We need a two-syringe pump for the lab bench. Our customers dose reagents and draw samples with pairs of single pumps, and can't keep them in step. This one should push or draw both syringes together: you key in bore, volume and rate, press start and walk away. It must take glass or plastic syringes with barrels of 8 to 30 mm, flanges and plunger heads 1.5 to 6 mm thick, heads at least as wide as the barrel, and two different sizes at once. People must be able to bring the drive up to a syringe by hand, in seconds.

I want 120 mm of stroke and 160 N of push, even with only one syringe loaded. With a 14.5 mm bore, no step may be over 0.05 µl, and it should reach 15 ml/min. It must hold its place when the power fails, and stop and sound an alarm if a line blocks. Keys should need no more than 4 N. Without syringes, keep it within 320 mm wide, 270 deep and 150 high, and under 5 kg. It runs on 100 to 240 V through an IEC 60320 C14 inlet, at 5 to 40 °C, has to pass IEC 61010-1, and gets splashed and wiped with 70% ethanol. Several pumps should chain on RS-232, and it needs TTL lines for triggers.

We'll make 600 a year, and factory cost should stay near 400 euros. We have a general machine and fabrication shop, and subcontractors nearby for castings, mouldings, pressings, forgings, springs, printing, electronics and finishing. Standard parts come from the usual catalogues.

The designer's answer:

**What the syringes ask of the drive**

I design for 178 N, 11% over the 160 N asked. With a 10 ml and a 5 ml glass syringe (bores 14.5 and 12.06, together 279 mm²) that is 6.4 bar if both lines block. The worst case for the guide is one 30 mm barrel, because it pushes far off the drive's axis. The bore of 14.5 mm has 165 mm², so 15 ml/min needs 91 mm/min, and 0.05 µl allows a step of 0.30 µm.

**Layout**

1. *Syringes side by side, 62 mm apart.* The pusher's top is 118 mm above the bench. Stacking the syringes would add some 40 mm for a second barrel and its flange, which breaks the 150 mm height.

2. *Motor under the deck, joined to the screw by a belt.* The two blocks that hold the screw span 268 mm. A motor in line, 40 mm long with a 24 mm shaft, makes 332 mm, over the 320 allowed. A motor on the deck beside the blocks would stand in the splashes and need a cover of its own.

3. *A bent sheet case that is also the frame.* The deck carries the push from block to block. A moulded shell would need a separate frame and a tool. If the tool costs 20,000 euros, that is 33 euros on each of the first 600 pumps, a twelfth of the cost aim. The case is 1.52 mm steel, cut, bent, welded and powder coated.

**Fine steps that hold without power**

4. *Rolled 5/16-24 screw.* Its lead is 1.058 mm. At the pitch diameter of 7.25 mm the lead angle is 2.7°, against a friction angle of 6.6° at a coefficient of 0.1, so it locks itself. A ball screw would run back, cost more and rule out a nut that opens sideways.

5. *A 2:1 belt, 20 to 40 teeth.* A sixteenth step of a 200-step motor moves the pusher 1.058 / 2 / 3200 = 0.165 µm, or 0.027 µl. Direct drive would give 0.055 µl and miss the target.

6. *Motor current held to 0.72 A.* A 0.42 N m, 1.7 A motor then gives 0.18 N m. At full current the screw could push over 1000 N, far too much for glass.

**Moving the drive by hand**

7. *A bronze half nut in the pusher.* Driving 120 mm at 91 mm/min takes 79 s, so the nut must let go. A turn of 200° on the top knob swings an eccentric pin and draws the nut back about 3.4 mm. At both ends the pin stands 10° past dead centre: the spring keeps the nut open, and thrust can't wedge it open when shut. The spring has 6.1 N/mm and is pressed 6 mm, so it seats the nut with 37 N.

8. *Two ball bearings around the screw.* At the 270 N of point 9, the 30° thread flanks push nut and screw apart with about 270 × tan 30° × 0.7 = 109 N; the 0.7 is there because the nut wraps round half the screw. Unsupported, the screw would bend about 0.7 mm at mid-span, as much as the thread is deep. Type 688 bearings, bore 8, pass the 7.94 mm screw and travel with the pusher on both sides of the nut.

**Keeping the pusher straight**

9. *Two 6 mm rods, 86 mm apart, and four sintered bronze bushes.* A 30 mm barrel lies 31 mm to the side of the screw and 23 above it, a lever of 38.7 mm. With bush centres 15 mm apart, friction is about 2 × 0.1 × 178 × 38.7 / 15 = 92 N. The screw then pushes 270 N, which takes 270 × 3.6 × tan 9.3° / 2 = 80 N mm at the motor. With losses in belt and bearings I allow 0.14 N m. Its 0.18 is holding torque; what is left at 172 turns a minute has to be read from the motor's torque curve, and the current raised if it is under 0.14.

10. *Thrust ball bearings at both ends of the screw.* Each is rated 2.2 kN static, against an estimated 600 N at most on an end stop. The deck has slotted holes under the end block, so the block is drawn up until the screw has no float and then screwed down.

**Gripping unequal syringes**

11. *90° V seats.* They seat any barrel of the range without adapters. One bar clamps both barrels. Its middle slot, 5.8 by 10, lets it rock under the knob's ball nose, over unequal barrels or over one barrel and the holder on the other side.

12. *Notched brackets for withdrawal.* The plunger bracket's notches start 2 mm above the roots of the seats, so they catch any head wider than the barrel less 2.8 mm. It hangs from one central stud and is 17-4PH stainless. The barrel bracket is held at both sides and is 304. They take flanges of 1.3 to 7.5 mm and heads of up to 7.5.

13. *Aluminium for the three blocks.* They hold about 0.32 litres of metal: 0.9 kg in aluminium, 2.5 in steel. Steel would take the pump past 5 kg.

**Spills, keys and mains**

14. An O-ring under each block encloses all the deck's openings. Its 1.8 mm cord lies in a 1.35 mm groove. A formed PET overlay and a clear sheet close the panel, and the vents are in the rear wall and base. The overlay's film is 0.125 mm thick: at 0.28 the keys would need 5 to 6 N, over the 4 allowed.

15. A disc with 24 slots on the motor shows a stall within 0.529 / 24 = 0.022 mm of commanded travel. The controller must then stop and sound a buzzer; buzzer and software aren't in the model yet.

16. A bought 24 V, 25 W supply keeps mains off our own boards. Earth has its own welded stud under the deck.

**How the pieces are made at 600 a year**

- Case, base, brackets, clamp bar, nut lid, encoder disc: laser, with a brake where bent. No tools to pay for; holes stay clear of bends.
- End block, holder, pusher: milled and anodised. Pockets have round corners, and the pusher's lengthwise bores run through.
- Screw: thread rolled, ends turned below the root diameter. Rods: turned and ground.
- Half nut: milled and drilled, with the thread cut while its hole is still whole.
- Cam shaft, knobs, pins, clamp nut: turned. Springs: coiled with closed ends.
- Overlay: thermoformed, with low keys and sloped walls. Window: laser cut.
- Boards: etched and soldered.
- Bought: motor, pulleys, belt, bearings, bushes, detent, release knob, thumb screws, seals, display, supply, inlet, fasteners.

**Order of assembly**

1. Weld case, side walls and studs; coat.
2. Fit the pusher with bushes, bearings, cam shaft, detent, nut, spring, lid, knob and plunger bracket.
3. Join holder, pulley, screw, rods, pusher and end block. Draw the end block up until the screw has no float, then tighten the rods' set screws, which the deck will cover.
4. Lay in the O-rings, screw the holder to the deck, then the end block, and check the float.
5. Build the motor drive on its bracket, slip the belt onto the screw's flangeless pulley, screw the bracket up and set the tension.
6. Fit key board, display, window, overlay, supply, inlet and control board; wire and earth them.
7. Add base, feet, barrel bracket and clamp.
8. Test earth bond, thrust, stall and weighed delivery.

**Check against the brief**

- Stroke 120 mm: met. 142 mm with the 3.5 mm flange and 4.5 mm head of the 10 ml syringe, 135 with both brackets fully open.
- Push 160 N on one syringe: to be tested, once the torque curve shows 0.14 N m at speed; on paper only the holding torque is there.
- Step 0.05 µl: 0.027 as commanded; how evenly the motor divides its steps is to be tested. 15 ml/min: to be tested; it needs 172 motor turns a minute.
- Syringe range: each size fits; grip to be tested. Two different sizes at once: met for pushing. For drawing it is missed where heads or flanges differ in thickness: each bracket holds the thicker one, and the thinner one can lag by the difference, up to 4.5 mm at each bracket. Both brackets must be split into halves, each with its own screw; their stiffness has to be worked out.
- Drive moved by hand: met, one turn of 200°.
- Holds without power: met by the lead angle.
- Blocked line: missed in drawing, as suction pulls with 1 bar at most, or 28 N on the 10 and 5 ml pair, and never stalls the drive. In pushing, missed where a push-on tube lets go first, as the pair stalls only at 270 N, or 9.7 bar, and above; if one line blocks alone, its syringe takes all the push and the pressure goes higher still. Otherwise to be tested.
- Keys 4 N: to be tested. With 1 N for the switch and at most 5 N for a film of 0.28 mm, the film of 0.125 mm gives about 1 + 5 × 0.125 / 0.28 = 3.2 N. Our forming shop takes none under 0.25, so another shop must form it.
- Size: met, 282 by 237 by 134 mm over screw heads, switch and release knob. Mass: met, about 4.3 kg.
- C14 inlet: met. Supply range, IEC 61010-1, temperature, splashes and ethanol: to be tested.
- RS-232 and TTL: the rear wall has the openings and the board the peg holes; the sockets must still be drawn, and their function tested.
- Keying in bore, volume and rate: not shown. 16 keys and a display are drawn; the software has to be written and tested before release.
- Cost: not costed; parts and work must be added up against the 400 euros before release. The untooled case, rolled screw and catalogue parts serve it.

Weak spots that can burst glass or spray reagent:
- The stall force varies with friction. I estimate 270 to 460 N on the 10 and 5 ml pair, so a blocked line can overload small or glass syringes.
- The plungers of that pair bottom 7 and 1 mm before the pusher's end stop, so only the keyed volume ends a run safely.
- Push-on tubes may let go before 6.4 bar.

A load cell behind the end block's thrust bearing, which takes the whole push, must stop the motor and sound the buzzer at a limit set for the weaker syringe. A pressure sensor between each syringe and its tube must do so too, in pushing at a limit set for the tube, in drawing at a set suction. The limits have to be tested, and cell and sensors priced.

To be done next; the model that follows has nothing of points 1 and 2 yet:
1. Force limit and line sensors: draw and prove them. Holds up release.
2. Drawing with unequal syringes: redraw the hold. Holds up release.
3. Keys: find the shop and measure samples. Holds up only the overlay.
4. Buzzer and sockets to be drawn, software written, torque curve read, cost added up. Holds up release.

design.py (build123d, millimetres) builds the pieces and their assembly, and ends with product, the parts list, where each made piece names the folder of its shop programs. Its other words: bodies: what moves as one, the first standing still; joins: how the copies of a body hold; joints: a tree, each at 0 in the pose drawn; stops: copies that meet at the end of a range; loops: pins that close a linkage; couples: gears, screws, belts and cables; followers: pushed along until they touch; springs: their two ends; order: each copy with the way it comes from, and how far; show: about six seconds of the product at work; along: threaded on before the wire is fixed; yearly: how many are made in a year; spec: the ratings, loads, sizes and flows of such a product; turn: leaves its place by turning; harnesses: wires and cables with their ends, holds and runs, cut to length. Part 1 of 3:

FILE: design.py
"""Two-syringe programmable infusion and withdrawal pump."""
from math import asin, atan2, cos, degrees, hypot, pi, radians, sin, sqrt, tan

from build123d import *


# Case
CASE_W, SHEET, BEND_R, FLANGE_R = 280, 1.52, 3.5, 1.5
FOOT_H, DECK_Z, DECK_HALF = 6, 71, 67
RISER_ANGLE, STEP_Z, PANEL_ANGLE, NOSE_Y, NOSE_R = 70, 31.5, 5, -163, 18
STEP_Y = -DECK_HALF - (DECK_Z - STEP_Z) / tan(radians(RISER_ANGLE))
CEILING, FLANGE_Z = DECK_Z - SHEET, FOOT_H + SHEET
FLANGE_W, FLANGE_YS = 18, (-160, 64)  # cheek flanges
FOOT_X, FOOT_YS, BASE_SCREW_Y = 129, (-135, 50), -45
BASE_YS, BASE_HOLE = (-161, 65), 4.2  # wide holes take up the welded case's scatter
VENT_L, VENT_W, VENT_PITCH, VENTS = 30, 3, 8, 9
BASE_VENTS, REAR_VENTS = [(-20, 0), (40, 0)], (82, 38)
CLEAR_M2, CLEAR_M3, CLEAR_M4, CLINCH_HOLE, CLAMP_HOLE = 2.2, 3.4, 4.5, 4.2, 8

# Fixed blocks and guide; heights count from the deck
BLOCK_HALF, BLOCK_END, CHAMFER, CORNER, AXIS_H = 57, 134, 3.5, 0.5, 12
END_L, END_H, HOLDER_L = 19, 20, 69.5
END_X, HOLDER_X, AXIS_Z = END_L - BLOCK_END, BLOCK_END - HOLDER_L, DECK_Z + AXIS_H  # the inner faces
SPAN = HOLDER_X - END_X
VEE_Y, VEE_H, RIDGE_H, LAND_H = 31, 14, 39, 35.5
ROD_D, ROD_PLAY, ROD_Y = 6, 0.02, 43
ROD_IN, ROD_HOLE, ROD_SET = 12, 14, 7  # rod ends and their set screws
MOUNT_Y, HOLDER_MOUNTS, THREAD_DEEP = 24, (21.5, 60), 10
END_SLOT = 1.5  # the end block is drawn up to the thrust bearings, without float, and then screwed down
SEAL_IN, SEAL_HALF, SEAL_R, CORD, GROOVE_W, GROOVE_DEEP = 3.5, 30.5, 5.5, 1.8, 2.4, 1.35  # an O-ring under each block shuts in the deck's openings
THRUST_OD, THRUST_H, THRUST_SEAT = 12, 4.5, 12.5  # F6-12M
JOURNAL_D, SLEEVE_OD, SLEEVE_L, SLEEVE_HOLE = 6, 8, 6, 13  # the screw's bushes
BAY_X, BAY_L, BAY_W, BAY_H, BAY_R = 20.5, 20, 32, 27, 5  # pulley bay under the holder, with room to slip the belt off
SCREW_D, LEAD = 7.94, 25.4 / 24  # 5/16-24 UNF, rolled; drawn plain at its major diameter
LEFT_JOURNAL, RIGHT_JOURNAL, JOURNAL_PLAY, FLAT_L, FLAT_DEEP = 11, 23.5, 0.02, 6, 0.5

# Pusher
PUSHER_X, PUSHER_L, PUSHER_HALF, PUSHER_LOW, PUSHER_H = 1, 25, 50, 1, 47
BUSH_OD, BUSH_PRESS, BUSH_L = 10, 0.03, 10
STEADY_OD, STEADY_SEAT, STEADY_W = 16, 16.03, 5  # two ball bearings, bonded in flush, turn with the screw and back it up against the nut
NUT_W, NUT_FACE, NUT_BACK, NUT_CHAMFER, NUT_PLAY = 12, 1, 31.5, 2.5, 0.06
WELL_YS, WELL_R, LID_YS, LID_SCREW = (-4, 36), 3.3, (8, 36.5), (9.25, 17)
CAM_Y, CAM_D, CAM_SHOULDER, STEM_D, STEM_BORE = 28, 8, 43, 6, 6.2
CAM_BUSH_L, CAM_BUSHES = 8, (18.5, 34)
DETENT_H, DETENT_GAP, DETENT_BALL, DETENT_OUT, DIMPLE_D = 30, 0.15, 2.5, 0.8, 2  # clicks in with the nut shut and open
DETENT_Y = CAM_Y + CAM_D / 2 + DETENT_GAP
BALL_Y = CAM_Y + (CAM_D - DIMPLE_D) / 2 + DETENT_BALL / sqrt(2)
BALL_IN = BALL_Y - DETENT_BALL / 2 + DETENT_OUT - DETENT_Y  # how far the detent's ball is pushed in when it lies in a dimple
STEM_TOP, STEM_FLAT, STEM_FLAT_L = 59, 4.5, 10
PIN_D, PIN_L, THROW, PAST_CENTRE = 4, 2.8, 1.8, 10  # eccentric
YOKE_W, YOKE_END, YOKE_DEEP, YOKE_R, LOCK_PLAY = 4.2, 4.2, 3, 1.7, 0.05
PIN_X, PIN_Y = -THROW * sin(radians(PAST_CENTRE)), -THROW * cos(radians(PAST_CENTRE))
YOKE_X, YOKE_Y = PIN_X - PIN_D / 2, CAM_Y + PIN_Y - PIN_D / 2 - LOCK_PLAY  # its stop wall and its locking wall
CAM_TURN, CAM_LOW = 180 + 2 * PAST_CENTRE, AXIS_H + NUT_W / 2 + 0.05
DIMPLES = [(sin(radians(turn)), cos(radians(turn)), 0) for turn in (0, CAM_TURN)]
WELL_LOW, WELL_HIGH = AXIS_H - (NUT_W + NUT_PLAY) / 2, AXIS_H + (NUT_W + NUT_PLAY) / 2
POCKET_D, POCKET_DEEP, POCKET_DROP = 6.2, 20, 1.7  # for the nut spring
NUT_SPRING = dict(wire=1, outer=5.8, active_coils=15, free_length=30.5, fitted_length=WELL_YS[1] - NUT_BACK + POCKET_DEEP)
POINTER_D, POINTER_H, POINTER_SET = 13, 15, 6.5

# Brackets and clamp
PLATE, PLATE_R = 2.28, 2.3
STUD_H, STUD_L, STUD_BORE, STUD_FLANGE = 35, 40, 5, 1
GUIDE_Y, GUIDE_H, GUIDE_D, GUIDE_L, GUIDE_BORE = 45.5, 21.5, 6, 24, 6.1
SPIGOT_HOLE, SPIGOT_D = 4, 3.98  # a shoulder sets each guide pin square, and its spigot is welded in
CATCH_LOW, CATCH_H, CATCH_VEE, CATCH_EAR = 2, 43, 16, 4  # its notches follow the seats, to catch both large and small heads
ROD_GAP, SCREW_GAP, GUARD_LOW, GUARD_H, GUARD_VEE, GUARD_VEE_R = 8, 11, 3, 34, 15, 1.5
TAB_H, TAB_W, TAB_L, TAB_PLAY, SIDE_KNOB_X = 22, 14, 39, 0.1, 12
CATCH_OPEN, GUARD_OPEN, GUARD_SHUT, GUARD_HALF = 3, 4, 2.2, BLOCK_HALF + TAB_PLAY + PLATE  # for flanges of 1.3 to 7.5
KNOB_D, DRAW_KNOB_L, DRAW_KNOB_TIP = 15.5, 15, 13.5
THUMB_D, THUMB_H, THUMB_RIM, THUMB_COLLAR, THUMB_L = 16, 9.5, 3.5, 8, 10  # side knobs: DIN 464
CLAMP_X, SLOT_W = 105, 16.5
SLOT_L, SLOT_R, SLOT_H = 86, 5, 20.5  # the bar sinks in for the thinnest barrels
SEAT_D, SEAT_H, DRAIN_D, DRAIN_H, DRAIN_L = 10.5, 8, 3, 9, 24.5  # the spring's seat drains through the holder's end
CLAMP_NUT_D, CLAMP_NUT_H, CLAMP_NUT_RIM, CLAMP_NUT_SEAT, CLAMP_NUT_FOOT = 8, 20, 11, 11.5, 2  # its mouth stands high above the drain
BAR_L, BAR_W, BAR_T, BAR_R, EYE_Y, EYE_L, EYE_W = 80, 13.5, 3.42, 2.5, 28.5, 17, 9
ROCK_L, ROCK_W = 10, 5.8  # in this slot the bar rocks under the knob's ball nose, over one barrel or unequal ones
CLAMP_KNOB_H, GRIP_H, BALL_R, NOSE_D, CLAMP_SCREW_L, CLAMP_SINK = 18, 6, 6, 5.8, 80, 10.9
FLUTES, FLUTE_D, FLUTE_DEEP = 6, 4.8, 1
NOSE_H, FLUTE_AT = sqrt(BALL_R ** 2 - NOSE_D ** 2 / 4), (KNOB_D + FLUTE_D) / 2 - FLUTE_DEEP
CAP_HEAD = {2: (3.8, 1.5), 3: (5.5, 2.5), 4: (7, 3), 5: (8.5, 4)}  # ISO 4762: head and key

# Syringes: bore, outside, flange, barrel's end, plunger head, end of its neck, its tip
LARGE = dict(bore=14.5, d=18.4, flange=24, end=156.5, head=19, neck=32, tip=122, y=VEE_Y)
SMALL = dict(bore=12.06, d=15, flange=21, end=138, head=15.6, neck=30, tip=97, y=-VEE_Y)
LARGE["hose"] = [196, (212, 46, 64), (188, 59, 16), (150, 64, 2.3), (125, 92, 2.3)]  # how far it reaches, then its corners
SMALL["hose"] = [181, (202, -2, 61), (183, 46, 13), (152, 55, 2.3), (122, 88, 2.3)]
HEAD_T, RIM_T, HOSE_D, HOSE_BORE, HOSE_R, BARB_X = 4.5, 3.5, 4.5, 2.5, 30, 14
FACE_X = PUSHER_X + PUSHER_L / 2
for syringe in LARGE, SMALL:
    syringe["z"] = DECK_Z + VEE_H + syringe["d"] / sqrt(2)
RISE = LARGE["z"] - SMALL["z"]
BAR_TILT = atan2(RISE, 2 * VEE_Y) + asin((LARGE["d"] - SMALL["d"]) / 2 / hypot(RISE, 2 * VEE_Y))  # it lies on both barrels
BAR_Z = LARGE["z"] + LARGE["d"] / 2 / cos(BAR_TILT) - VEE_Y * tan(BAR_TILT)
CLAMP_KNOB_Z = BAR_Z + (BAR_T + sqrt(BALL_R ** 2 - ROCK_W ** 2 / 4)) / cos(BAR_TILT) - NOSE_H
CLAMP_HEAD_Z = CLAMP_KNOB_Z + CLAMP_KNOB_H - 5
CLAMP_LIFT = DECK_Z + CLAMP_NUT_H + CLAMP_SCREW_L - CLAMP_HEAD_Z + 1  # until the screw is out of its nut
LIFT_SPRING = dict(wire=0.6, outer=9.5, active_coils=15, free_length=78, fitted_length=round(BAR_Z - 4 * tan(BAR_TILT) - DECK_Z - SEAT_H, 2))

# Belt drive
BELT_PITCH, BELT_W, SMALL_TEETH, LARGE_TEETH, CENTRES = 2, 6, 20, 40, 48.58
MOTOR_X, MOTOR_Z, MOTOR_S, MOTOR_HOLES, MOTOR_BOSS, MOTOR_SHAFT = 71, AXIS_Z - CENTRES, 42.3, 31, 22, 5
PULLEY_X, PULLEY_L, HUB_Z, PULLEY_FACE = 75, 16, 12.5, 7
WHEEL_X, WHEEL_L, WHEEL_HUB, WHEEL_SET = PULLEY_X + 1, 12, 18, 9.5  # the screw's pulley has no flanges
TIGHTEN, SLACKEN = 1, 3  # the motor's travel in its slots
MOTOR_AMPS = 0.72  # set by the driver's sense resistors, so that the motor stalls a little above the rated thrust on one large syringe
MOUNT_HALF, MOUNT_LOW, EAR_L, EAR_GAP, EAR_DROP, SHELF_L, SHELF_W = 32, 9.8, 24, 36, 10, 36, 16
DISC_D, DISC_T, DISC_SLOTS, DISC_TRACK, DISC_SLOT = 34, 0.46, 24, 13.5, (4, 1.5)
SENSOR_X, SENSOR_HOLES, SENSOR_EAR = PULLEY_X + PULLEY_L + DISC_T / 2, 19, 3

# Keypad, in the plane of the panel
KEYPAD_Y, KEYPAD_L, KEYPAD_W, KEYPAD_R, WINDOW_T, FILM, EMBOSS = -115.3, 193, 33, 4, 0.5, 0.125, 0.6
KEY_ROW, KEY_H, KEY_R, KEY_PITCH, KEY_FIRST, KEY_W, WIDE_KEY = 6.6, 10.4, 2.5, 16, 3, 12.8, 16.4
LCD_U, WINDOW_V, WINDOW_L, WINDOW_W = -56, 7.1, 63, 11
KEYS = [(LCD_U + u, -KEY_ROW, w) for u, w in ((-25.8, WIDE_KEY), (-8, KEY_W), (8, KEY_W), (25.8, WIDE_KEY))]
KEYS += [(KEY_FIRST + i * KEY_PITCH, v, KEY_W) for v in (-KEY_ROW, KEY_ROW) for i in range(6)]
SWITCH_ROW, SWITCH_H, BUTTON_HOLE, KEY_TRAVEL = 7.6, 7, 4.5, 0.25
SWITCHES = [(u, SWITCH_ROW * v / KEY_ROW) for u, v, w in KEYS]
PCB, PCB_HOLE, KEY_POST_L, KEY_POSTS = 1.6, 3.5, 6, [(-73, -13.5), (-39, -13.5), (-9, 12), (11, 0), (43, 0), (75, 0)]
KEY_BOARD_US, KEY_BOARD_VS, BEZEL_CUT, KEY_SOCKET = (-99, 92), (-19, 31), (72.4, 25), (64, 24.7)
LCD_V, LCD_GAP, LCD_PINS = 9.2, 3, (-32, 15.5)
LCD_HOLES = [(LCD_U + u, LCD_V + v) for u in (-37.5, 37.5) for v in (-15.5, 15.5)]

# Electrics
BOARD_AT, BOARD_S, BOARD_POST_L = (-14, 25), 80, 15
BOARD_HOLES = [(u, v) for u in (-35, 35) for v in (-35, 15)]
BOARD_Z = CEILING - 1 - BOARD_POST_L
JACKS, TTL_U, JACK_CUT, TTL_CUT = (29, 11), -18, (15, 16.5), (32.5, 14.5)
JACK_V, TTL_V = BOARD_S / 2 - 6.4, BOARD_S / 2 - 9.12  # the sockets' pegs
INLET_AT, INLET_CUT, INLET_LUG = (-84, 36), (47.5, 27.5), 20  # IEC 60320 C14
SUPPLY_Y, SUPPLY_Z, SUPPLY_HOLES, EARTH_AT = 3, 39, 55, (-72, -45)
RISER_TIES, REAR_TIE, DECK_TIE, MOUNT_H = [(22, -12), (-88, -8)], (36, 24), (-98, -20), 3.5

# The inlet's switch: in each pole a sprung plunger tips a contact blade; depths count from the rocker's pivot
ROCKER_Y, ROCKER_Z, ROCKER_TILT, ROCKER_HEEL, POLES = 14, 2, 9, (8.2, 3), (-3.5, 3.5)
TRUNNION_D, TRUNNION_L, ROCKER_PLAY, TOWER, TOWER_DEEP = 1, 15, 0.1, (3.6, 10.6), 11.5
CLICK_D, CLICK_L, CLICK_LIFT, CLICK_SEAT, CLICK_WIRE = 2, 5, 1, 1, 0.25  # the plunger and its coil spring
BLADE_L, BLADE_W, BLADE_T, BLADE_TILT, BLADE_DEEP = 13, 4, 0.5, 15, 13.5
CHAMBER, RIB_T, CONTACT_ARM, PRONG_W, PRONG_H = (14, 13, 17), 0.8, 6, 0.5, 1.3
BLADE_PIVOTS = [(0, ROCKER_Y + y, ROCKER_Z - BLADE_DEEP) for y in POLES]
LEDGE_Z = ROCKER_Z - ROCKER_HEEL[0] * sin(radians(ROCKER_TILT)) - ROCKER_HEEL[1] * cos(radians(ROCKER_TILT))
CLICK_OFF = (CLICK_D + RIB_T) / 2 + BLADE_T  # from the blade's pivot to the centre of the plunger's nose, square to the blade
CLICK_DEEP = (BLADE_DEEP * cos(radians(BLADE_TILT)) - CLICK_OFF) / cos(radians(ROCKER_TILT + BLADE_TILT))
CLICK_BACK = CLICK_DEEP + CLICK_D / 2 - CLICK_L

PANEL = Plane((0, KEYPAD_Y, STEP_Z - (STEP_Y - KEYPAD_Y) * tan(radians(PANEL_ANGLE))), x_dir=(1, 0, 0),
              z_dir=(0, -sin(radians(PANEL_ANGLE)), cos(radians(PANEL_ANGLE))))
PORTS = [(BOARD_AT[0] - u, BOARD_Z - PCB - size[1] / 2 + 0.7, *size) for u, size in ((JACKS[0], JACK_CUT), (JACKS[1], JACK_CUT), (TTL_U, TTL_CUT))]
DECK_SCREWS = [(x, s * MOUNT_Y) for x in (END_X - END_L / 2, *(HOLDER_X + m for m in HOLDER_MOUNTS)) for s in (-1, 1)]
UP, DOWN = (Align.CENTER, Align.CENTER, Align.MIN), (Align.CENTER, Align.CENTER, Align.MAX)


def box(xs, ys):
    """A rectangle between two x and two y."""
    return Polygon((xs[0], ys[0]), (xs[1], ys[0]), (xs[1], ys[1]), (xs[0], ys[1]), align=None, mode=Mode.PRIVATE)


def turned(*profile):
    """The solid of a closed (radius, z) profile."""
    with BuildPart() as part:
        with BuildSketch(Plane.XZ):
            Polygon(*profile, align=None)
        revolve(axis=Axis.Z)
    return part.part


def ring(outside, bore, length):
    return turned((bore / 2, 0), (outside / 2, 0), (outside / 2, length), (bore / 2, length))


def case_section(inset, low):
    """The side view of the case, inset from its outside and cut off at the height low."""
    nose_z = STEP_Z - (STEP_Y - NOSE_Y) * tan(radians(PANEL_ANGLE))
    with BuildSketch() as section:
        Polygon((DECK_HALF, -20), (DECK_HALF, DECK_Z), (-DECK_HALF, DECK_Z), (STEP_Y, STEP_Z), (NOSE_Y, nose_z), (NOSE_Y, -20), align=None)
        fillet(section.vertices().group_by(Axis.Y)[-1], BEND_R + SHEET)
        fillet(section.vertices().sort_by_distance((STEP_Y, STEP_Z))[0], BEND_R)
        fillet(section.vertices().sort_by_distance((NOSE_Y, nose_z))[0], NOSE_R)
        if inset:
            offset(amount=-inset)
        add(box((-200, 100), (low, 100)), mode=Mode.INTERSECT)
    return section.sketch


def make_cover():
    with BuildPart() as cover:
        with BuildSketch(Plane.YZ):
            add(case_section(0, FOOT_H))
            add(case_section(SHEET, 0), mode=Mode.SUBTRACT)
        extrude(amount=CASE_W / 2, both=True)
        with BuildSketch(Plane.XY.offset(DECK_Z)):  # under the blocks
            with Locations(*DECK_SCREWS[:2]):
                SlotCenterToCenter(END_SLOT, CLEAR_M4)
            with Locations(*DECK_SCREWS[2:]):
                Circle(CLEAR_M4 / 2)
            with Locations((CLAMP_X, 0)):
                Circle(CLAMP_HOLE / 2)
            with Locations((HOLDER_X + BAY_X, 0)):
                RectangleRounded(BAY_L, BAY_W, BAY_R)
        extrude(amount=-SHEET, mode=Mode.SUBTRACT)
        with BuildSketch(PANEL):  # under the keypad
            with Locations(*SWITCHES):
                Circle(BUTTON_HOLE / 2)
            with Locations(*KEY_POSTS):
                Circle(CLINCH_HOLE / 2)
            with Locations((LCD_U, WINDOW_V)):
                RectangleRounded(WINDOW_L + 1, WINDOW_W + 1, 1)
        extrude(amount=-SHEET, mode=Mode.SUBTRACT)
        with BuildSketch(Plane.XZ.offset(-DECK_HALF)):  # rear wall
            for x, z, w, h in [*PORTS, (*INLET_AT, *INLET_CUT)]:
                with Locations((x, z)):
                    RectangleRounded(w, h, 1)
            with Locations(INLET_AT), GridLocations(0, 2 * INLET_LUG, 1, 2):
                Circle(CLINCH_HOLE / 2)
            with Locations(REAR_VENTS), GridLocations(VENT_PITCH, 0, VENTS, 1):
                SlotOverall(VENT_L, VENT_W, rotation=90)
        extrude(amount=SHEET, mode=Mode.SUBTRACT)
    return cover.part


def cheek(side):
    """A side wall with its bottom flange; the outer face lies on x = 0, and side is -1 for the left one."""
    knee = FLANGE_R + SHEET
    with BuildPart() as wall:
        with BuildSketch(Plane.YZ):
            add(case_section(SHEET, FLANGE_Z + knee))
            if side < 0:
                with Locations((SUPPLY_Y, SUPPLY_Z)), GridLocations(SUPPLY_HOLES, 0, 2, 1):
                    Circle(CLEAR_M3 / 2, mode=Mode.SUBTRACT)  # for the supply
        extrude(amount=SHEET, dir=(-side, 0, 0))
        with BuildSketch(Plane.XZ.offset(-FLANGE_YS[0])):
            with Locations((-side * knee, FLANGE_Z + knee)):
                Circle(knee)
                Circle(FLANGE_R, mode=Mode.SUBTRACT)
            add(box(sorted((0, -side * knee)), (FLANGE_Z, FLANGE_Z + knee)), mode=Mode.INTERSECT)
            add(box(sorted((-side * knee, -side * FLANGE_W)), (FLANGE_Z, FLANGE_Z + SHEET)))
        extrude(amount=FLANGE_YS[1] - FLANGE_YS[0], dir=(0, 1, 0))
        with Locations(*[(side * (FOOT_X - CASE_W / 2), y, FLANGE_Z) for y in (*FOOT_YS, BASE_SCREW_Y)]):
            Cylinder(CLINCH_HOLE / 2, SHEET, align=UP, mode=Mode.SUBTRACT)
    return wall.part


def make_left_cheek():
    return cheek(-1)


def make_right_cheek():
    return cheek(1)


def make_base():
    with BuildPart() as base:
        with BuildSketch() as plan:
            add(box((-CASE_W / 2, CASE_W / 2), BASE_YS))
            fillet(plan.vertices(), 2)
            with Locations(*[(s * FOOT_X, y) for s in (-1, 1) for y in (*FOOT_YS, BASE_SCREW_Y)]):
                Circle(BASE_HOLE / 2, mode=Mode.SUBTRACT)
            with Locations(*BASE_VENTS), GridLocations(0, VENT_PITCH, 1, VENTS):
                SlotOverall(VENT_L, VENT_W, mode=Mode.SUBTRACT)
        extrude(amount=SHEET)
    return base.part


def chamfered(half, low, high):
    """The end view of a block with its two upper edges chamfered."""
    return [(-half, low), (half, low), (half, high - CHAMFER), (half - CHAMFER, high), (CHAMFER - half, high), (-half, high - CHAMFER)]


def block_plan(xs):
    """The (y, x) outline of a fixed block from below, with its upright edges broken."""
    half = [(BLOCK_HALF - CORNER, xs[0]), (BLOCK_HALF, xs[0] + CORNER), (BLOCK_HALF, xs[1] - CORNER), (BLOCK_HALF - CORNER, xs[1])]
    mirrored = [(-y, x) for y, x in reversed(half)]
    return [mirrored[-1], *half, *mirrored[:-1]]


def seal_line(length, grow=0):
    """What the O-ring under a block of that length encloses."""
    return RectangleRounded(length - 2 * (SEAL_IN - grow), 2 * (SEAL_HALF + grow), SEAL_R + grow, mode=Mode.PRIVATE)


def fixed_block(section, length, side, mounts):
    """What both fixed blocks have: rod holes, seats for thrust bearing and bush, and from below tapped holes and the seal's groove."""
    with BuildPart() as block:
        with BuildSketch(Plane.YZ):
            Polygon(*section, align=None)
        extrude(amount=side * length)
        with BuildSketch():
            Polygon(*[(x, y) for y, x in reversed(block_plan(sorted((0, side * length))))], align=None)
        extrude(amount=RIDGE_H, mode=Mode.INTERSECT)
        with Locations(Plane((0, 0, AXIS_H), z_dir=(-side, 0, 0), x_dir=(0, 1, 0))):
            CounterBoreHole(SLEEVE_OD / 2, THRUST_SEAT / 2, THRUST_H, SLEEVE_HOLE)
            with GridLocations(2 * ROD_Y, 0, 2, 1):
                Hole(ROD_D / 2, ROD_HOLE)
        with Locations(*[(side * x, s * MOUNT_Y) for x in mounts for s in (-1, 1)]):
            Hole(2, THREAD_DEEP)
            Hole(1.65, THREAD_DEEP + 2.5)
        with Locations((side * ROD_SET, ROD_Y), (side * ROD_SET, -ROD_Y)):
            Hole(2, AXIS_H)
        with BuildSketch(Plane((side * length / 2, 0, 0))):
            add(seal_line(length, GROOVE_W / 2))
            add(seal_line(length, -GROOVE_W / 2), mode=Mode.SUBTRACT)
        extrude(amount=GROOVE_DEEP, mode=Mode.SUBTRACT)
    return block.part


def make_end_block():
    return fixed_block(chamfered(BLOCK_HALF, 0, END_H), END_L, -1, [END_L / 2])


def make_holder():
    half = [(BLOCK_HALF, 0), (BLOCK_HALF, LAND_H - CHAMFER), (BLOCK_HALF - CHAMFER, LAND_H), (VEE_Y + LAND_H - VEE_H, LAND_H),
            (VEE_Y, VEE_H), (VEE_Y - RIDGE_H + VEE_H, RIDGE_H)]  # two seats of 90 degrees
    body, clamp = fixed_block([*half, *[(-y, z) for y, z in reversed(half)]], HOLDER_L, 1, HOLDER_MOUNTS), CLAMP_X - HOLDER_X
    with BuildPart() as holder:
        add(body)
        with BuildSketch(Plane.XY.offset(SLOT_H)):  # the clamp bar sinks into the ridge
            with Locations((clamp, 0)):
                RectangleRounded(SLOT_W, SLOT_L, SLOT_R)
        extrude(amount=RIDGE_H, mode=Mode.SUBTRACT)
        with Locations((clamp, 0, SLOT_H)):  # seats of the spring and the clamp nut
            CounterBoreHole(CLAMP_NUT_D / 2, SEAT_D / 2, SLOT_H - SEAT_H)
        with Locations((clamp, 0, 0)):
            Hole(CLAMP_NUT_SEAT / 2, CLAMP_NUT_FOOT)
        with Locations(Plane((HOLDER_L, 0, DRAIN_H), z_dir=(1, 0, 0))):
            Hole(DRAIN_D / 2, DRAIN_L)
        with BuildSketch():
            with Locations((BAY_X, 0)):
                RectangleRounded(BAY_L, BAY_W, BAY_R)
        extrude(amount=BAY_H, mode=Mode.SUBTRACT)
        for side in -1, 1:  # M4 for the side knobs
            with Locations(Plane((SIDE_KNOB_X, side * BLOCK_HALF, TAB_H), z_dir=(0, side, 0))):
                Hole(2, THREAD_DEEP)
                Hole(1.65, THREAD_DEEP + 2.5)
    return holder.part


def make_clamp_nut():  # pressed in from below and tapped M5
    r, rim = (CLAMP_NUT_D + BUSH_PRESS) / 2, CLAMP_NUT_RIM / 2
    return turned((2.5, 0), (rim, 0), (rim, CLAMP_NUT_FOOT), (r, CLAMP_NUT_FOOT), (r, CLAMP_NUT_H - 0.5), (r - 0.3, CLAMP_NUT_H), (2.5, CLAMP_NUT_H))


def make_guide_rod():
    r, length = (ROD_D - ROD_PLAY) / 2, SPAN + 2 * ROD_IN  # f7
    return turned((0, 0), (r - 0.5, 0), (r, 0.5), (r, length - 0.5), (r - 0.5, length), (0, length))


def make_lead_screw():
    r, j, end = SCREW_D / 2, (JOURNAL_D - JOURNAL_PLAY) / 2, SPAN + RIGHT_JOURNAL
    with BuildPart() as screw:
        add(turned((0, -LEFT_JOURNAL), (j - 0.4, -LEFT_JOURNAL), (j, 0.4 - LEFT_JOURNAL), (j, 0), (r - 0.3, 0), (r, 0.3),
                   (r, SPAN - 0.3), (r - 0.3, SPAN), (j, SPAN), (j, end - 0.4), (j - 0.4, end), (0, end)))
        with Locations((0, JOURNAL_D / 2, end)):  # flat for the pulley's set screw
            Box(JOURNAL_D, 2 * FLAT_DEEP, FLAT_L, align=DOWN, mode=Mode.SUBTRACT)
    return screw.part


def make_pusher():
    with BuildPart() as pusher:
        with BuildSketch(Plane.YZ):
            Polygon(*chamfered(PUSHER_HALF, PUSHER_LOW, PUSHER_H), align=None)
            with Locations((-ROD_Y, AXIS_H), (ROD_Y, AXIS_H)):
                Circle(BUSH_OD / 2, mode=Mode.SUBTRACT)
            with Locations((0, AXIS_H)):
                Circle(STEADY_SEAT / 2, mode=Mode.SUBTRACT)
            with Locations((0, STUD_H)):
                Circle(STUD_BORE / 2, mode=Mode.SUBTRACT)
            with Locations((-GUIDE_Y, GUIDE_H), (GUIDE_Y, GUIDE_H)):
                Circle(GUIDE_BORE / 2, mode=Mode.SUBTRACT)
        extrude(amount=PUSHER_L / 2, both=True)
        with BuildSketch():  # well for the half nut
            with Locations((0, sum(WELL_YS) / 2)):
                RectangleRounded(NUT_W + NUT_PLAY, WELL_YS[1] - WELL_YS[0], WELL_R)
        extrude(amount=WELL_HIGH, mode=Mode.SUBTRACT)
        with Locations((0, sum(LID_YS) / 2, 0)):  # recess for its lid
            Box(PUSHER_L, LID_YS[1] - LID_YS[0], WELL_LOW, align=UP, mode=Mode.SUBTRACT)
        with Locations((0, LID_SCREW[1], WELL_LOW)), GridLocations(2 * LID_SCREW[0], 0, 2, 1):
            Cylinder(1.5, 6, align=UP, mode=Mode.SUBTRACT)
            Cylinder(1.25, 8, align=UP, mode=Mode.SUBTRACT)
        with Locations((0, CAM_Y, 0)):
            Cylinder(BUSH_OD / 2, CAM_SHOULDER + 0.1, align=UP, mode=Mode.SUBTRACT)
            Cylinder(STEM_BORE / 2, PUSHER_H, align=UP, mode=Mode.SUBTRACT)
        with Locations(Plane((0, PUSHER_HALF, DETENT_H), z_dir=(0, 1, 0))):  # M4 for the detent
            Hole(2, PUSHER_HALF - CAM_Y)
    return pusher.part


def make_half_nut():
    with BuildPart() as nut:
        with BuildSketch() as plan:
            add(box((-NUT_W / 2, NUT_W / 2), (NUT_FACE, NUT_BACK)))
            chamfer(plan.vertices().group_by(Axis.Y)[-1], NUT_CHAMFER)
        extrude(amount=NUT_W / 2, both=True)
        Cylinder(SCREW_D / 2, NUT_W, rotation=(0, 90, 0), mode=Mode.SUBTRACT)  # 5/16-24 UNF
        with BuildSketch(Plane.XY.offset(NUT_W / 2)) as yoke:
            add(box((YOKE_X, YOKE_END), (YOKE_Y, YOKE_Y + YOKE_W)))
            fillet(yoke.vertices(), YOKE_R)
        extrude(amount=-YOKE_DEEP, mode=Mode.SUBTRACT)
        with Locations(Plane((0, NUT_BACK, -POCKET_DROP), z_dir=(0, 1, 0))):
            Hole(POCKET_D / 2, POCKET_DEEP)
    return nut.part


def make_nut_lid():
    with BuildPart() as lid:
        with BuildSketch():
            with Locations((0, sum(LID_YS) / 2)):
                RectangleRounded(PUSHER_L, LID_YS[1] - LID_YS[0] - 0.6, 1)
            with Locations((0, LID_SCREW[1])), GridLocations(2 * LID_SCREW[0], 0, 2, 1):
                Circle(CLEAR_M3 / 2, mode=Mode.SUBTRACT)
        extrude(amount=SHEET)
    return lid.part


def make_cam_shaft():
    with BuildPart() as shaft:
        add(turned((0, CAM_LOW), (CAM_D / 2, CAM_LOW), (CAM_D / 2, CAM_SHOULDER), (STEM_D / 2, CAM_SHOULDER), (STEM_D / 2, STEM_TOP - 0.5),
                   (STEM_D / 2 - 0.5, STEM_TOP), (0, STEM_TOP)))
        with Locations((PIN_X, PIN_Y, CAM_LOW)):
            Cylinder(PIN_D / 2, PIN_L, align=DOWN)
        with Locations((0, STEM_FLAT, STEM_TOP)):  # flat for the knob's set screw
            Box(STEM_D, STEM_D, STEM_FLAT_L, align=DOWN, mode=Mode.SUBTRACT)
        with Locations(*[Plane(Vector(way) * CAM_D / 2 + (0, 0, DETENT_H), z_dir=way) for way in DIMPLES]):
            CounterSinkHole(DIMPLE_D / 4, DIMPLE_D / 2, DIMPLE_D / 2, counter_sink_angle=90)
    return shaft.part


def make_nut_spring():
    return ring(NUT_SPRING["outer"], NUT_SPRING["outer"] - 2 * NUT_SPRING["wire"], NUT_SPRING["fitted_length"])


def make_lift_spring():
    return ring(LIFT_SPRING["outer"], LIFT_SPRING["outer"] - 2 * LIFT_SPRING["wire"], LIFT_SPRING["fitted_length"])


def passages():
    """Three notches from below, by which a bracket clears the rods and the screw."""
    with BuildSketch() as notches:
        for y, gap in (-ROD_Y, ROD_GAP), (0, SCREW_GAP), (ROD_Y, ROD_GAP):
            with Locations((y, 0)):
                SlotCenterToCenter(2 * AXIS_H, gap, rotation=90)
    return notches.sketch


def make_plunger_bracket():
    ear = PUSHER_HALF - CATCH_EAR
    half = [(PUSHER_HALF, CATCH_LOW), (PUSHER_HALF, CATCH_H), (ear, CATCH_H), (ear, CATCH_VEE + ear - VEE_Y), (VEE_Y, CATCH_VEE),
            (VEE_Y - CATCH_H + CATCH_VEE, CATCH_H)]
    with BuildPart() as bracket:
        with BuildSketch(Plane.YZ) as face:  # two notches pass the plungers' necks and catch their heads
            Polygon(*half, *[(-y, z) for y, z in reversed(half)], align=None)
            fillet(face.vertices().group_by(Axis.Y)[-1], 1.5)
            fillet(face.vertices().group_by(Axis.Y)[1], 1)
            add(passages(), mode=Mode.SUBTRACT)
            with Locations((-GUIDE_Y, GUIDE_H), (GUIDE_Y, GUIDE_H)):
                Circle(SPIGOT_HOLE / 2, mode=Mode.SUBTRACT)
        extrude(amount=PLATE)
    return bracket.part


def make_guide_pin():
    r = GUIDE_D / 2
    return turned((0, -PLATE), (SPIGOT_D / 2 - 0.2, -PLATE), (SPIGOT_D / 2, 0.2 - PLATE), (SPIGOT_D / 2, 0), (r, 0), (r, GUIDE_L - 0.5), (r - 0.5, GUIDE_L), (0, GUIDE_L))


def channel(xs, ys, radius, thickness):
    """The section of a U of sheet that opens toward +x, given by its outside."""
    with BuildSketch() as section:
        with Locations((xs[1], sum(ys) / 2)):
            RectangleRounded(2 * (xs[1] - xs[0]), ys[1] - ys[0], radius + thickness)
            RectangleRounded(2 * (xs[1] - xs[0] - thickness), ys[1] - ys[0] - 2 * thickness, radius, mode=Mode.SUBTRACT)
        add(box(xs, ys), mode=Mode.INTERSECT)
    return section.sketch


def make_barrel_bracket():
    deep = GUARD_H - GUARD_VEE
    with BuildPart() as bracket:
        with BuildSketch(Plane.XY.offset(TAB_H)):  # the knobs spring these tabs onto the holder; drawn unsprung
            add(channel((0, TAB_L), (-GUARD_HALF, GUARD_HALF), PLATE_R, PLATE))
        extrude(amount=TAB_W / 2, both=True)
        fillet(bracket.edges().filter_by(Axis.Y).group_by(Axis.X)[-1], 3)
        with BuildSketch(Plane.YZ):
            add(box((PLATE + PLATE_R - GUARD_HALF, GUARD_HALF - PLATE - PLATE_R), (GUARD_LOW, GUARD_H)))
        extrude(amount=PLATE)
        with BuildSketch(Plane.YZ) as notches:
            with Locations((-VEE_Y, GUARD_VEE), (VEE_Y, GUARD_VEE)):  # these pass the plungers and catch the flanges
                Polygon((0, 0), (deep, deep), (-deep, deep), align=None)
            fillet(notches.vertices().group_by(Axis.Y)[0], GUARD_VEE_R)
            add(passages())
        extrude(amount=PLATE, mode=Mode.SUBTRACT)
        with BuildSketch(Plane.XZ):  # slots under the knobs
            with Locations((PLATE + RIM_T + SIDE_KNOB_X + (GUARD_OPEN - GUARD_SHUT) / 2, TAB_H)):
                SlotCenterToCenter(GUARD_OPEN + GUARD_SHUT, CLEAR_M4)
        extrude(amount=GUARD_HALF, both=True, mode=Mode.SUBTRACT)
    return bracket.part


def make_clamp_bar():
    with BuildPart() as bar:
        with BuildSketch():
            RectangleRounded(BAR_W, BAR_L, BAR_R)
            SlotOverall(ROCK_L, ROCK_W, rotation=90, mode=Mode.SUBTRACT)
            with GridLocations(0, 2 * EYE_Y, 1, 2):
                SlotOverall(EYE_L, EYE_W, rotation=90, mode=Mode.SUBTRACT)
        extrude(amount=BAR_T)
    return bar.part


CLAMP_KNOB = [(NOSE_D / 2, 0), (BALL_R, NOSE_H), (BALL_R, CLAMP_KNOB_H - GRIP_H - 1.5), (KNOB_D / 2, CLAMP_KNOB_H - GRIP_H),
              (KNOB_D / 2, CLAMP_KNOB_H - 1), (KNOB_D / 2 - 1, CLAMP_KNOB_H)]
HEAD_SEAT = CAP_HEAD[5][0] + 0.3
DRAW_KNOB = [(KNOB_D / 2 - 0.5, 0), (KNOB_D / 2, 0.5), (KNOB_D / 2, 3), (DRAW_KNOB_TIP / 2, DRAW_KNOB_L - 1), (DRAW_KNOB_TIP / 2 - 1, DRAW_KNOB_L)]


def make_clamp_knob():
    with BuildPart() as knob:
        with BuildSketch(Plane.XZ):
            with BuildLine():
                RadiusArc(*CLAMP_KNOB[:2], -BALL_R)
                Polyline(*CLAMP_KNOB[1:], (0, CLAMP_KNOB_H), (0, 0), CLAMP_KNOB[0])
            make_face()
        revolve(axis=Axis.Z)
        with Locations((0, 0, CLAMP_KNOB_H)):
            CounterBoreHole(2.5, HEAD_SEAT / 2, 5)  # M5, locked onto the clamp screw
        with PolarLocations(FLUTE_AT, FLUTES):
            Hole(FLUTE_D / 2)
    return knob.part


def make_draw_knob():
    return turned(*DRAW_KNOB, (2, DRAW_KNOB_L), (2, 0))


def make_motor_bracket():
    knee = PLATE_R + PLATE
    with BuildPart() as bracket:
        with BuildSketch(Plane.XZ):
            add(channel((0, SHELF_L), (MOUNT_LOW, CEILING), PLATE_R, PLATE))
        extrude(amount=MOUNT_HALF, both=True)
        with Locations((SHELF_L, 0, CEILING)):  # two ears, with the belt between them
            Box(2 * (SHELF_L - EAR_L), 2 * MOUNT_HALF, PLATE, align=DOWN, mode=Mode.SUBTRACT)
            Box(2 * SHELF_L, EAR_GAP, EAR_DROP, align=DOWN, mode=Mode.SUBTRACT)
        with Locations((0, 0, MOUNT_LOW)), GridLocations(0, MOUNT_HALF + SHELF_W, 1, 2):  # the sensor's shelf
            Box(2 * SHELF_L, MOUNT_HALF, knee, align=UP, mode=Mode.SUBTRACT)
        with BuildSketch(Plane.YZ):  # NEMA 17: the motor drops in from above, with pulley and disc, and its slots tension the belt
            SlotCenterPoint((0, CEILING), (0, MOTOR_Z - TIGHTEN), MOTOR_BOSS + 0.4)
            with Locations((0, MOTOR_Z + (SLACKEN - TIGHTEN) / 2)), GridLocations(MOTOR_HOLES, MOTOR_HOLES, 2, 2):
                SlotCenterToCenter(SLACKEN + TIGHTEN, CLEAR_M3, rotation=90)
        extrude(amount=PLATE, mode=Mode.SUBTRACT)
        with Locations((HOLDER_X + HOLDER_MOUNTS[0] - MOTOR_X, 0, CEILING)), GridLocations(0, 2 * MOUNT_Y, 1, 2):
            Hole(CLEAR_M4 / 2, PLATE)
        with Locations((SENSOR_X - MOTOR_X, 0, MOUNT_LOW + PLATE)), GridLocations(SENSOR_HOLES, 0, 2, 1):
            Hole(1.5, PLATE)  # M3
    return bracket.part


def make_encoder_disc():
    with BuildPart() as disc:
        with BuildSketch():
            Circle(MOTOR_SHAFT / 2 + 0.05)
            add(box((-3, 3), (MOTOR_SHAFT / 2 - FLAT_DEEP + 0.05, 3)), mode=Mode.SUBTRACT)
        bore = extrude(amount=DISC_T, mode=Mode.PRIVATE)
        with BuildSketch():
            Circle(DISC_D / 2)
            with PolarLocations(DISC_TRACK, DISC_SLOTS):
                SlotOverall(*DISC_SLOT, mode=Mode.SUBTRACT)
        extrude(amount=DISC_T)
        add(bore, mode=Mode.SUBTRACT)
    return disc.part


def make_keypad_window():
    """The clear layer under the overlay: it closes the display's opening and spaces the keys."""
    with BuildPart() as window:
        with BuildSketch():
            RectangleRounded(KEYPAD_L - 0.6, KEYPAD_W - 0.6, KEYPAD_R)
            with Locations(*SWITCHES):
                Circle(BUTTON_HOLE / 2 + 1, mode=Mode.SUBTRACT)
        extrude(amount=WINDOW_T)
    return window.part


def key_pillows(inset):
    with BuildPart() as pillows:
        for u, v, w in KEYS:
            with BuildSketch():
                with Locations((u, v)):
                    RectangleRounded(w - 2 * inset, KEY_H - 2 * inset, KEY_R - inset)
            extrude(amount=EMBOSS, taper=10)
    return pillows.part


def make_overlay():
    outside, inside = Pos(0, 0, FILM) * key_pillows(0), key_pillows(FILM)
    with BuildPart() as overlay:
        with BuildSketch():
            RectangleRounded(KEYPAD_L, KEYPAD_W, KEYPAD_R)
            with Locations((LCD_U, WINDOW_V)):
                RectangleRounded(WINDOW_L, WINDOW_W, 1, mode=Mode.SUBTRACT)
        extrude(amount=FILM)
        add(outside)  # embossed keys
        add(inside, mode=Mode.SUBTRACT)
    return overlay.part


def make_key_board():
    with BuildPart() as board:
        with BuildSketch():
            add(box(KEY_BOARD_US, KEY_BOARD_VS))
            with Locations((LCD_U, LCD_V)):
                RectangleRounded(*BEZEL_CUT, 1, mode=Mode.SUBTRACT)
            with Locations(*KEY_POSTS):
                Circle(PCB_HOLE / 2, mode=Mode.SUBTRACT)
            with Locations(*LCD_HOLES):
                Circle(CLEAR_M2 / 2, mode=Mode.SUBTRACT)
            with Locations(*[(LCD_U + LCD_PINS[0] + 2.54 * i, LCD_V + LCD_PINS[1]) for i in range(16)]):
                Circle(0.5, mode=Mode.SUBTRACT)
        extrude(amount=PCB)
    return board.part


def make_control_board():
    with BuildPart() as board:
        with BuildSketch():
            Rectangle(BOARD_S, BOARD_S)
            with Locations(*BOARD_HOLES):
                Circle(PCB_HOLE / 2, mode=Mode.SUBTRACT)
            with Locations(*[(u + s * 5.08, JACK_V) for u in JACKS for s in (-1, 1)], *[(TTL_U + s * 12.5, TTL_V) for s in (-1, 1)]):
                Circle(1.6, mode=Mode.SUBTRACT)
        extrude(amount=PCB)
    return board.part


# Bought parts, to their catalogue sizes
def make_screw(d, length, head, high, key, crown):
    """A screw with a socket; its head is rounded by crown."""
    with BuildPart() as screw:
        Cylinder(head / 2, high, align=UP)
        fillet(screw.edges().sort_by(Axis.Z)[-1], crown)
        Cylinder(d / 2, length, align=DOWN)
        with BuildSketch(Plane.XY.offset(high)):
            RegularPolygon(key / 2, 6, major_radius=False)
        extrude(amount=-0.55 * high, mode=Mode.SUBTRACT)
    return screw.part


def make_cap_screw(d, length):
    return make_screw(d, length, CAP_HEAD[d][0], d, CAP_HEAD[d][1], 0.1 * d)


def make_button_screw(length):
    return make_screw(3, length, 5.7, 1.65, 2, 1.4)


def make_set_screw(d, length):
    with BuildPart() as screw:
        Cylinder(d / 2, length, align=DOWN)
        with BuildSketch():
            RegularPolygon(d / 4, 6, major_radius=False)
        extrude(amount=-d / 2, mode=Mode.SUBTRACT)
    return screw.part


def make_nut(d, flats, length, sides=6):
    with BuildPart() as nut:
        with BuildSketch():
            RegularPolygon(flats / 2, sides, major_radius=False)
            Circle(d / 2, mode=Mode.SUBTRACT)
        extrude(amount=length)
    return nut.part


def make_weld_stud(d, length):
    return turned((0, 0), (d / 2 + 0.75, 0), (d / 2 + 0.75, STUD_FLANGE), (d / 2, STUD_FLANGE), (d / 2, length), (0, length))


def make_pin(d, length):
    return turned((0, 0), (d / 2, 0), (d / 2, length - 0.3), (d / 2 - 0.3, length), (0, length))


def make_sunk_screw(length):
    with BuildPart() as screw:
        add(turned((0, 0), (0, -length), (1.5, -length), (1.5, -1.86), (3.36, 0)))
        with BuildSketch():
            RegularPolygon(1, 6, major_radius=False)
        extrude(amount=-1.3, mode=Mode.SUBTRACT)
    return screw.part


def make_side_knob():
    with BuildPart() as knob:
        with Locations((0, 0, THUMB_H)):
            Cylinder(THUMB_D / 2, THUMB_RIM, align=DOWN)
            chamfer(knob.edges().filter_by(GeomType.CIRCLE), 0.4)
            with PolarLocations(THUMB_D / 2, 46):  # straight knurl
                Box(0.6, 0.6, THUMB_RIM, rotation=(0, 0, 45), align=DOWN, mode=Mode.SUBTRACT)
        Cylinder(THUMB_COLLAR / 2, THUMB_H - THUMB_RIM, align=UP)
        Cylinder(2, THUMB_L, align=DOWN)
    return knob.part


def make_seal(length):
    """An O-ring, laid into the groove of a block of that length."""
    path = seal_line(length).wire()
    with BuildPart() as seal:
        with BuildSketch(path ^ 0):
            Circle(CORD / 2)
        sweep(path=path)
    return seal.part


def make_thrust_race():
    """The housing washer of a thrust bearing, with its caged balls."""
    washer, cage = ring(THRUST_OD, JOURNAL_D + 0.2, 1.3), ring(THRUST_OD - 0.4, JOURNAL_D + 0.4, 0.6)
    with BuildPart() as race:
        add(washer)
        add(Pos(0, 0, THRUST_H / 2 - 0.3) * cage)
        with Locations((0, 0, THRUST_H / 2)), PolarLocations((THRUST_OD + JOURNAL_D) / 4, 9):
            Sphere(1)
    return race.part


def make_thrust_washer():
    return Pos(0, 0, THRUST_H / 2 + 1) * ring(THRUST_OD - 0.2, JOURNAL_D, THRUST_H / 2 - 1)


def make_detent():
    r = DETENT_BALL / 2
    with BuildPart() as body:
        add(turned((r, 0), (1.7, 0), (2, -0.3), (2, -8.7), (1.7, -9), (0, -9), (0, -5.55), (r + 0.05, -5.55), (r + 0.05, -0.15), (r, -0.15)))
        with Locations((0, 0, -9)):
            Box(4, 0.6, 0.7, align=UP, mode=Mode.SUBTRACT)
    return body.part


def make_detent_ball():
    with BuildPart() as ball:
        with Locations((0, 0, DETENT_OUT - DETENT_BALL / 2)):
            Sphere(DETENT_BALL / 2)
    return ball.part


def make_tie_mount():
    with BuildPart() as mount:
        Box(12.5, 12.5, 1.2, align=UP)
        Box(7, 4, MOUNT_H, align=UP)
        with Locations((0, 0, 1.2)):
            Box(3.2, 4, 1.4, align=UP, mode=Mode.SUBTRACT)
    return mount.part


def make_clinch_nut():
    return turned((1.5, -0.9), (2.1, -0.9), (2.1, 0), (3.15, 0), (3.15, 1.5), (1.5, 1.5))


def make_foot():
    return turned((1.65, 0), (1.65, -2.2), (3.4, -2.2), (3.4, -FOOT_H), (5, -FOOT_H), (6, 0))


def make_release_knob():
    with BuildPart() as knob:
        Cylinder(POINTER_D / 2, POINTER_H, align=UP)
        fillet(knob.edges().sort_by(Axis.Z)[-1], 1.5)
        Cylinder(STEM_D / 2 + 0.02, STEM_TOP - PUSHER_H - 0.5, align=UP, mode=Mode.SUBTRACT)
        with Locations(Plane((0, 0, POINTER_SET), z_dir=(0, 1, 0))):  # M3 in its brass insert
            Cylinder(1.5, POINTER_D, align=UP, mode=Mode.SUBTRACT)
        with Locations((0, -POINTER_D / 2, 0)):  # the index line
            Box(1.4, 1.2, POINTER_H, align=UP, mode=Mode.SUBTRACT)
    return knob.part


def make_motor():
    with BuildPart() as motor:
        Box(MOTOR_S, MOTOR_S, 40, align=DOWN)
        chamfer(motor.edges().filter_by(Axis.Z), 4.5)
        Cylinder(MOTOR_BOSS / 2, 2, align=UP)
        Cylinder(MOTOR_SHAFT / 2 + 0.1, 14, mode=Mode.SUBTRACT)
        with GridLocations(MOTOR_HOLES, MOTOR_HOLES, 2, 2):
            Hole(1.5, 4.5)
    return motor.part


def make_motor_shaft():
    with BuildPart() as shaft:
        with Locations((0, 0, 24)):
            Cylinder(MOTOR_SHAFT / 2, 30.8, align=DOWN)
        with Locations((0, MOTOR_SHAFT / 2, 24)):
            Box(MOTOR_SHAFT, 2 * FLAT_DEEP, 15, align=DOWN, mode=Mode.SUBTRACT)
    return shaft.part


def pitch_r(teeth):
    return teeth * BELT_PITCH / 2 / pi


def make_pulley(teeth, bore, rim, hub, length, screw, screw_z):
    """A toothed pulley with its hub on top; rim is the thickness of its flanges."""
    r, top = pitch_r(teeth) - 0.254, rim + PULLEY_FACE
    with BuildPart() as wheel:
        with BuildSketch(Plane.XY.offset(rim)):
            Circle(r)
            with PolarLocations(r - 0.15, teeth):
                Circle(0.6, mode=Mode.SUBTRACT)
        extrude(amount=PULLEY_FACE)
        with Locations((0, 0, top)):
            Cylinder(hub / 2, length - top, align=UP)
        if rim:
            Cylinder(hub / 2, rim, align=UP)
        Hole(bore / 2)
        with Locations(Plane((0, 0, screw_z), z_dir=(0, 1, 0))):
            Cylinder(screw / 2, hub, align=UP, mode=Mode.SUBTRACT)
    return wheel.part

def make_belt():  # its teeth are left out
    with BuildPart() as belt:
        for grow, mode in (0.376, Mode.ADD), (-0.254, Mode.SUBTRACT):
            big, small = pitch_r(LARGE_TEETH) + grow, pitch_r(SMALL_TEETH) + grow
            s = (big - small) / CENTRES
            c = sqrt(1 - s * s)
            with BuildSketch():
                with BuildLine():
                    ThreePointArc((big * s, big * c), (-big, 0), (big * s, -big * c))
                    Line((big * s, -big * c), (CENTRES + small * s, -small * c))
                    ThreePointArc((CENTRES + small * s, -small * c), (CENTRES + small, 0), (CENTRES + small * s, small * c))
                    Line((CENTRES + small * s, small * c), (big * s, big * c))
                make_face()
            extrude(amount=BELT_W / 2, both=True, mode=mode)
    return belt.part


def make_sensor():
    with BuildPart() as sensor:
        Box(25, 7, SENSOR_EAR, align=UP)
        Box(12, 7, 11, align=UP)
        with Locations((0, 0, SENSOR_EAR)):
            Box(3, 7, 8, align=UP, mode=Mode.SUBTRACT)
        with GridLocations(SENSOR_HOLES, 0, 2, 1):
            Hole(1.6)
    return sensor.part


def make_switch():
    with BuildPart() as body:
        Box(6, 6, 3.5, align=UP)
        with GridLocations(7.5, 4.5, 2, 2):
            Box(1.5, 0.7, 0.3, align=UP)
        with Locations((0, 0, 3.5)):
            Hole(1.85, 1.3)
    return body.part


def make_button():
    return Pos(0, 0, 2.7) * make_pin(3.5, SWITCH_H - 2.7)


def make_display():
    with BuildPart() as display:
        Box(80, 36, PCB, align=DOWN)
        with Locations(*[(u - LCD_U, v - LCD_V) for u, v in LCD_HOLES]):
            Hole(1.25)
        with Locations(*[(LCD_PINS[0] + 2.54 * i, LCD_PINS[1]) for i in range(16)]):
            Hole(0.5)
        Box(71.3, 24.3, 7.6, align=UP)
        with Locations((0, 0, 7.6)):
            Box(64.5, 14, 1, align=DOWN, mode=Mode.SUBTRACT)
    return display.part


def make_screen():
    return Pos(0, 0, 6.6) * Box(64.5, 14, 0.8, align=UP)


def make_header():
    with BuildPart() as header:
        Box(16 * 2.54, 2.5, 2.5, align=DOWN)
        with Locations((0, 0, 2.5)), GridLocations(2.54, 0, 16, 1):
            Box(0.64, 0.64, 8.5, align=DOWN)
    return header.part


INLET_TABS = {"L": (-7, -15.5), "N": (7, -15.5), "PE": (0, -11.5), "1a": (4, 10.5), "2a": (4, 17.5), "1b": (-4, 10.5), "2b": (-4, 17.5)}


def make_inlet():
    with BuildPart() as inlet:
        with BuildSketch():
            RectangleRounded(31, 51.5, 2)
            with GridLocations(2 * INLET_LUG, 0, 2, 1):
                Circle(5)
            make_hull()
        extrude(amount=3)
        with Locations((-INLET_LUG, 0, 3), (INLET_LUG, 0, 3)):
            CounterSinkHole(CLEAR_M3 / 2, 3.36, counter_sink_angle=90)
        with BuildSketch():
            RectangleRounded(INLET_CUT[1] - 0.4, INLET_CUT[0] - 0.4, 2.3)
        extrude(amount=-24)
        with BuildSketch(Plane.XY.offset(3)):
            Polygon((-12.3, -21.8), (12.3, -21.8), (12.3, -10.2), (7.3, -5.2), (-7.3, -5.2), (-12.3, -10.2), align=None)
        extrude(amount=-16.5, mode=Mode.SUBTRACT)
        for pin, length in ("L", 12.5), ("N", 12.5), ("PE", 15.5):  # earth makes first
            with Locations((*INLET_TABS[pin], -14)):
                Box(2, 4, length, align=UP)
        with Locations(*[(*at, -24) for at in INLET_TABS.values()]):
            Box(0.8, 4.8, 8, align=DOWN)
        with Locations((0, ROCKER_Y, 3)):  # the rocker's well, whose ledges stop it, and the contact chamber
            Box(19.2, 13, 3 - LEDGE_Z, align=DOWN, mode=Mode.SUBTRACT)
            Box(*CHAMBER, align=DOWN, mode=Mode.SUBTRACT)
        with Locations((0, ROCKER_Y, ROCKER_Z)):
            Cylinder((TRUNNION_D + ROCKER_PLAY) / 2, TRUNNION_L + 2 * ROCKER_PLAY, rotation=(90, 0, 0), mode=Mode.SUBTRACT)
        with BuildSketch(*[Plane(pivot, x_dir=(1, 0, 0), z_dir=(0, -1, 0)) for pivot in BLADE_PIVOTS]):  # each blade's contact (tab b), its fulcrum and its rest (tab a)
            for side in -1, 0, 1:
                x, z = side * CONTACT_ARM * cos(radians(BLADE_TILT)), -abs(side) * CONTACT_ARM * sin(radians(BLADE_TILT))
                SlotCenterPoint((x, z - 2), (x, z), RIB_T)
        extrude(amount=BLADE_W / 2, both=True)
        with Locations(*BLADE_PIVOTS), GridLocations(0, BLADE_W - PRONG_W, 1, 2):
            Box(RIB_T, PRONG_W, PRONG_H, align=UP)  # prongs keep the blade on its fulcrum
        with BuildSketch(Plane.XY.offset(3)):  # the fuse drawer
            Rectangle(24, 8)
            Rectangle(23, 7, mode=Mode.SUBTRACT)
        extrude(amount=-1.5, mode=Mode.SUBTRACT)
    return inlet.part


def make_rocker():
    heel, low = ROCKER_HEEL
    with BuildPart() as rocker:
        with BuildSketch(Plane.XZ):
            Polygon((-8.8, 3.2), (-heel, -low), (heel, -low), (8.8, 3.2), (0, 1.8), align=None)
        extrude(amount=6.3, both=True)
        Cylinder(TRUNNION_D / 2, TRUNNION_L, rotation=(90, 0, 0))
        Box(*TOWER, TOWER_DEEP, align=DOWN)
        with Locations(*[(0, y, -CLICK_SEAT) for y in POLES]):  # for the springs and plungers
            Cylinder((CLICK_D + ROCKER_PLAY) / 2, TOWER_DEEP, align=DOWN, mode=Mode.SUBTRACT)
    return rocker.part


def make_rocker_plunger():
    with BuildPart() as plunger:
        Sphere(CLICK_D / 2)
        Cylinder(CLICK_D / 2, CLICK_L - CLICK_D / 2, align=UP)
    return plunger.part


def make_rocker_spring():
    return ring(CLICK_D, CLICK_D - 2 * CLICK_WIRE, CLICK_BACK - CLICK_SEAT)
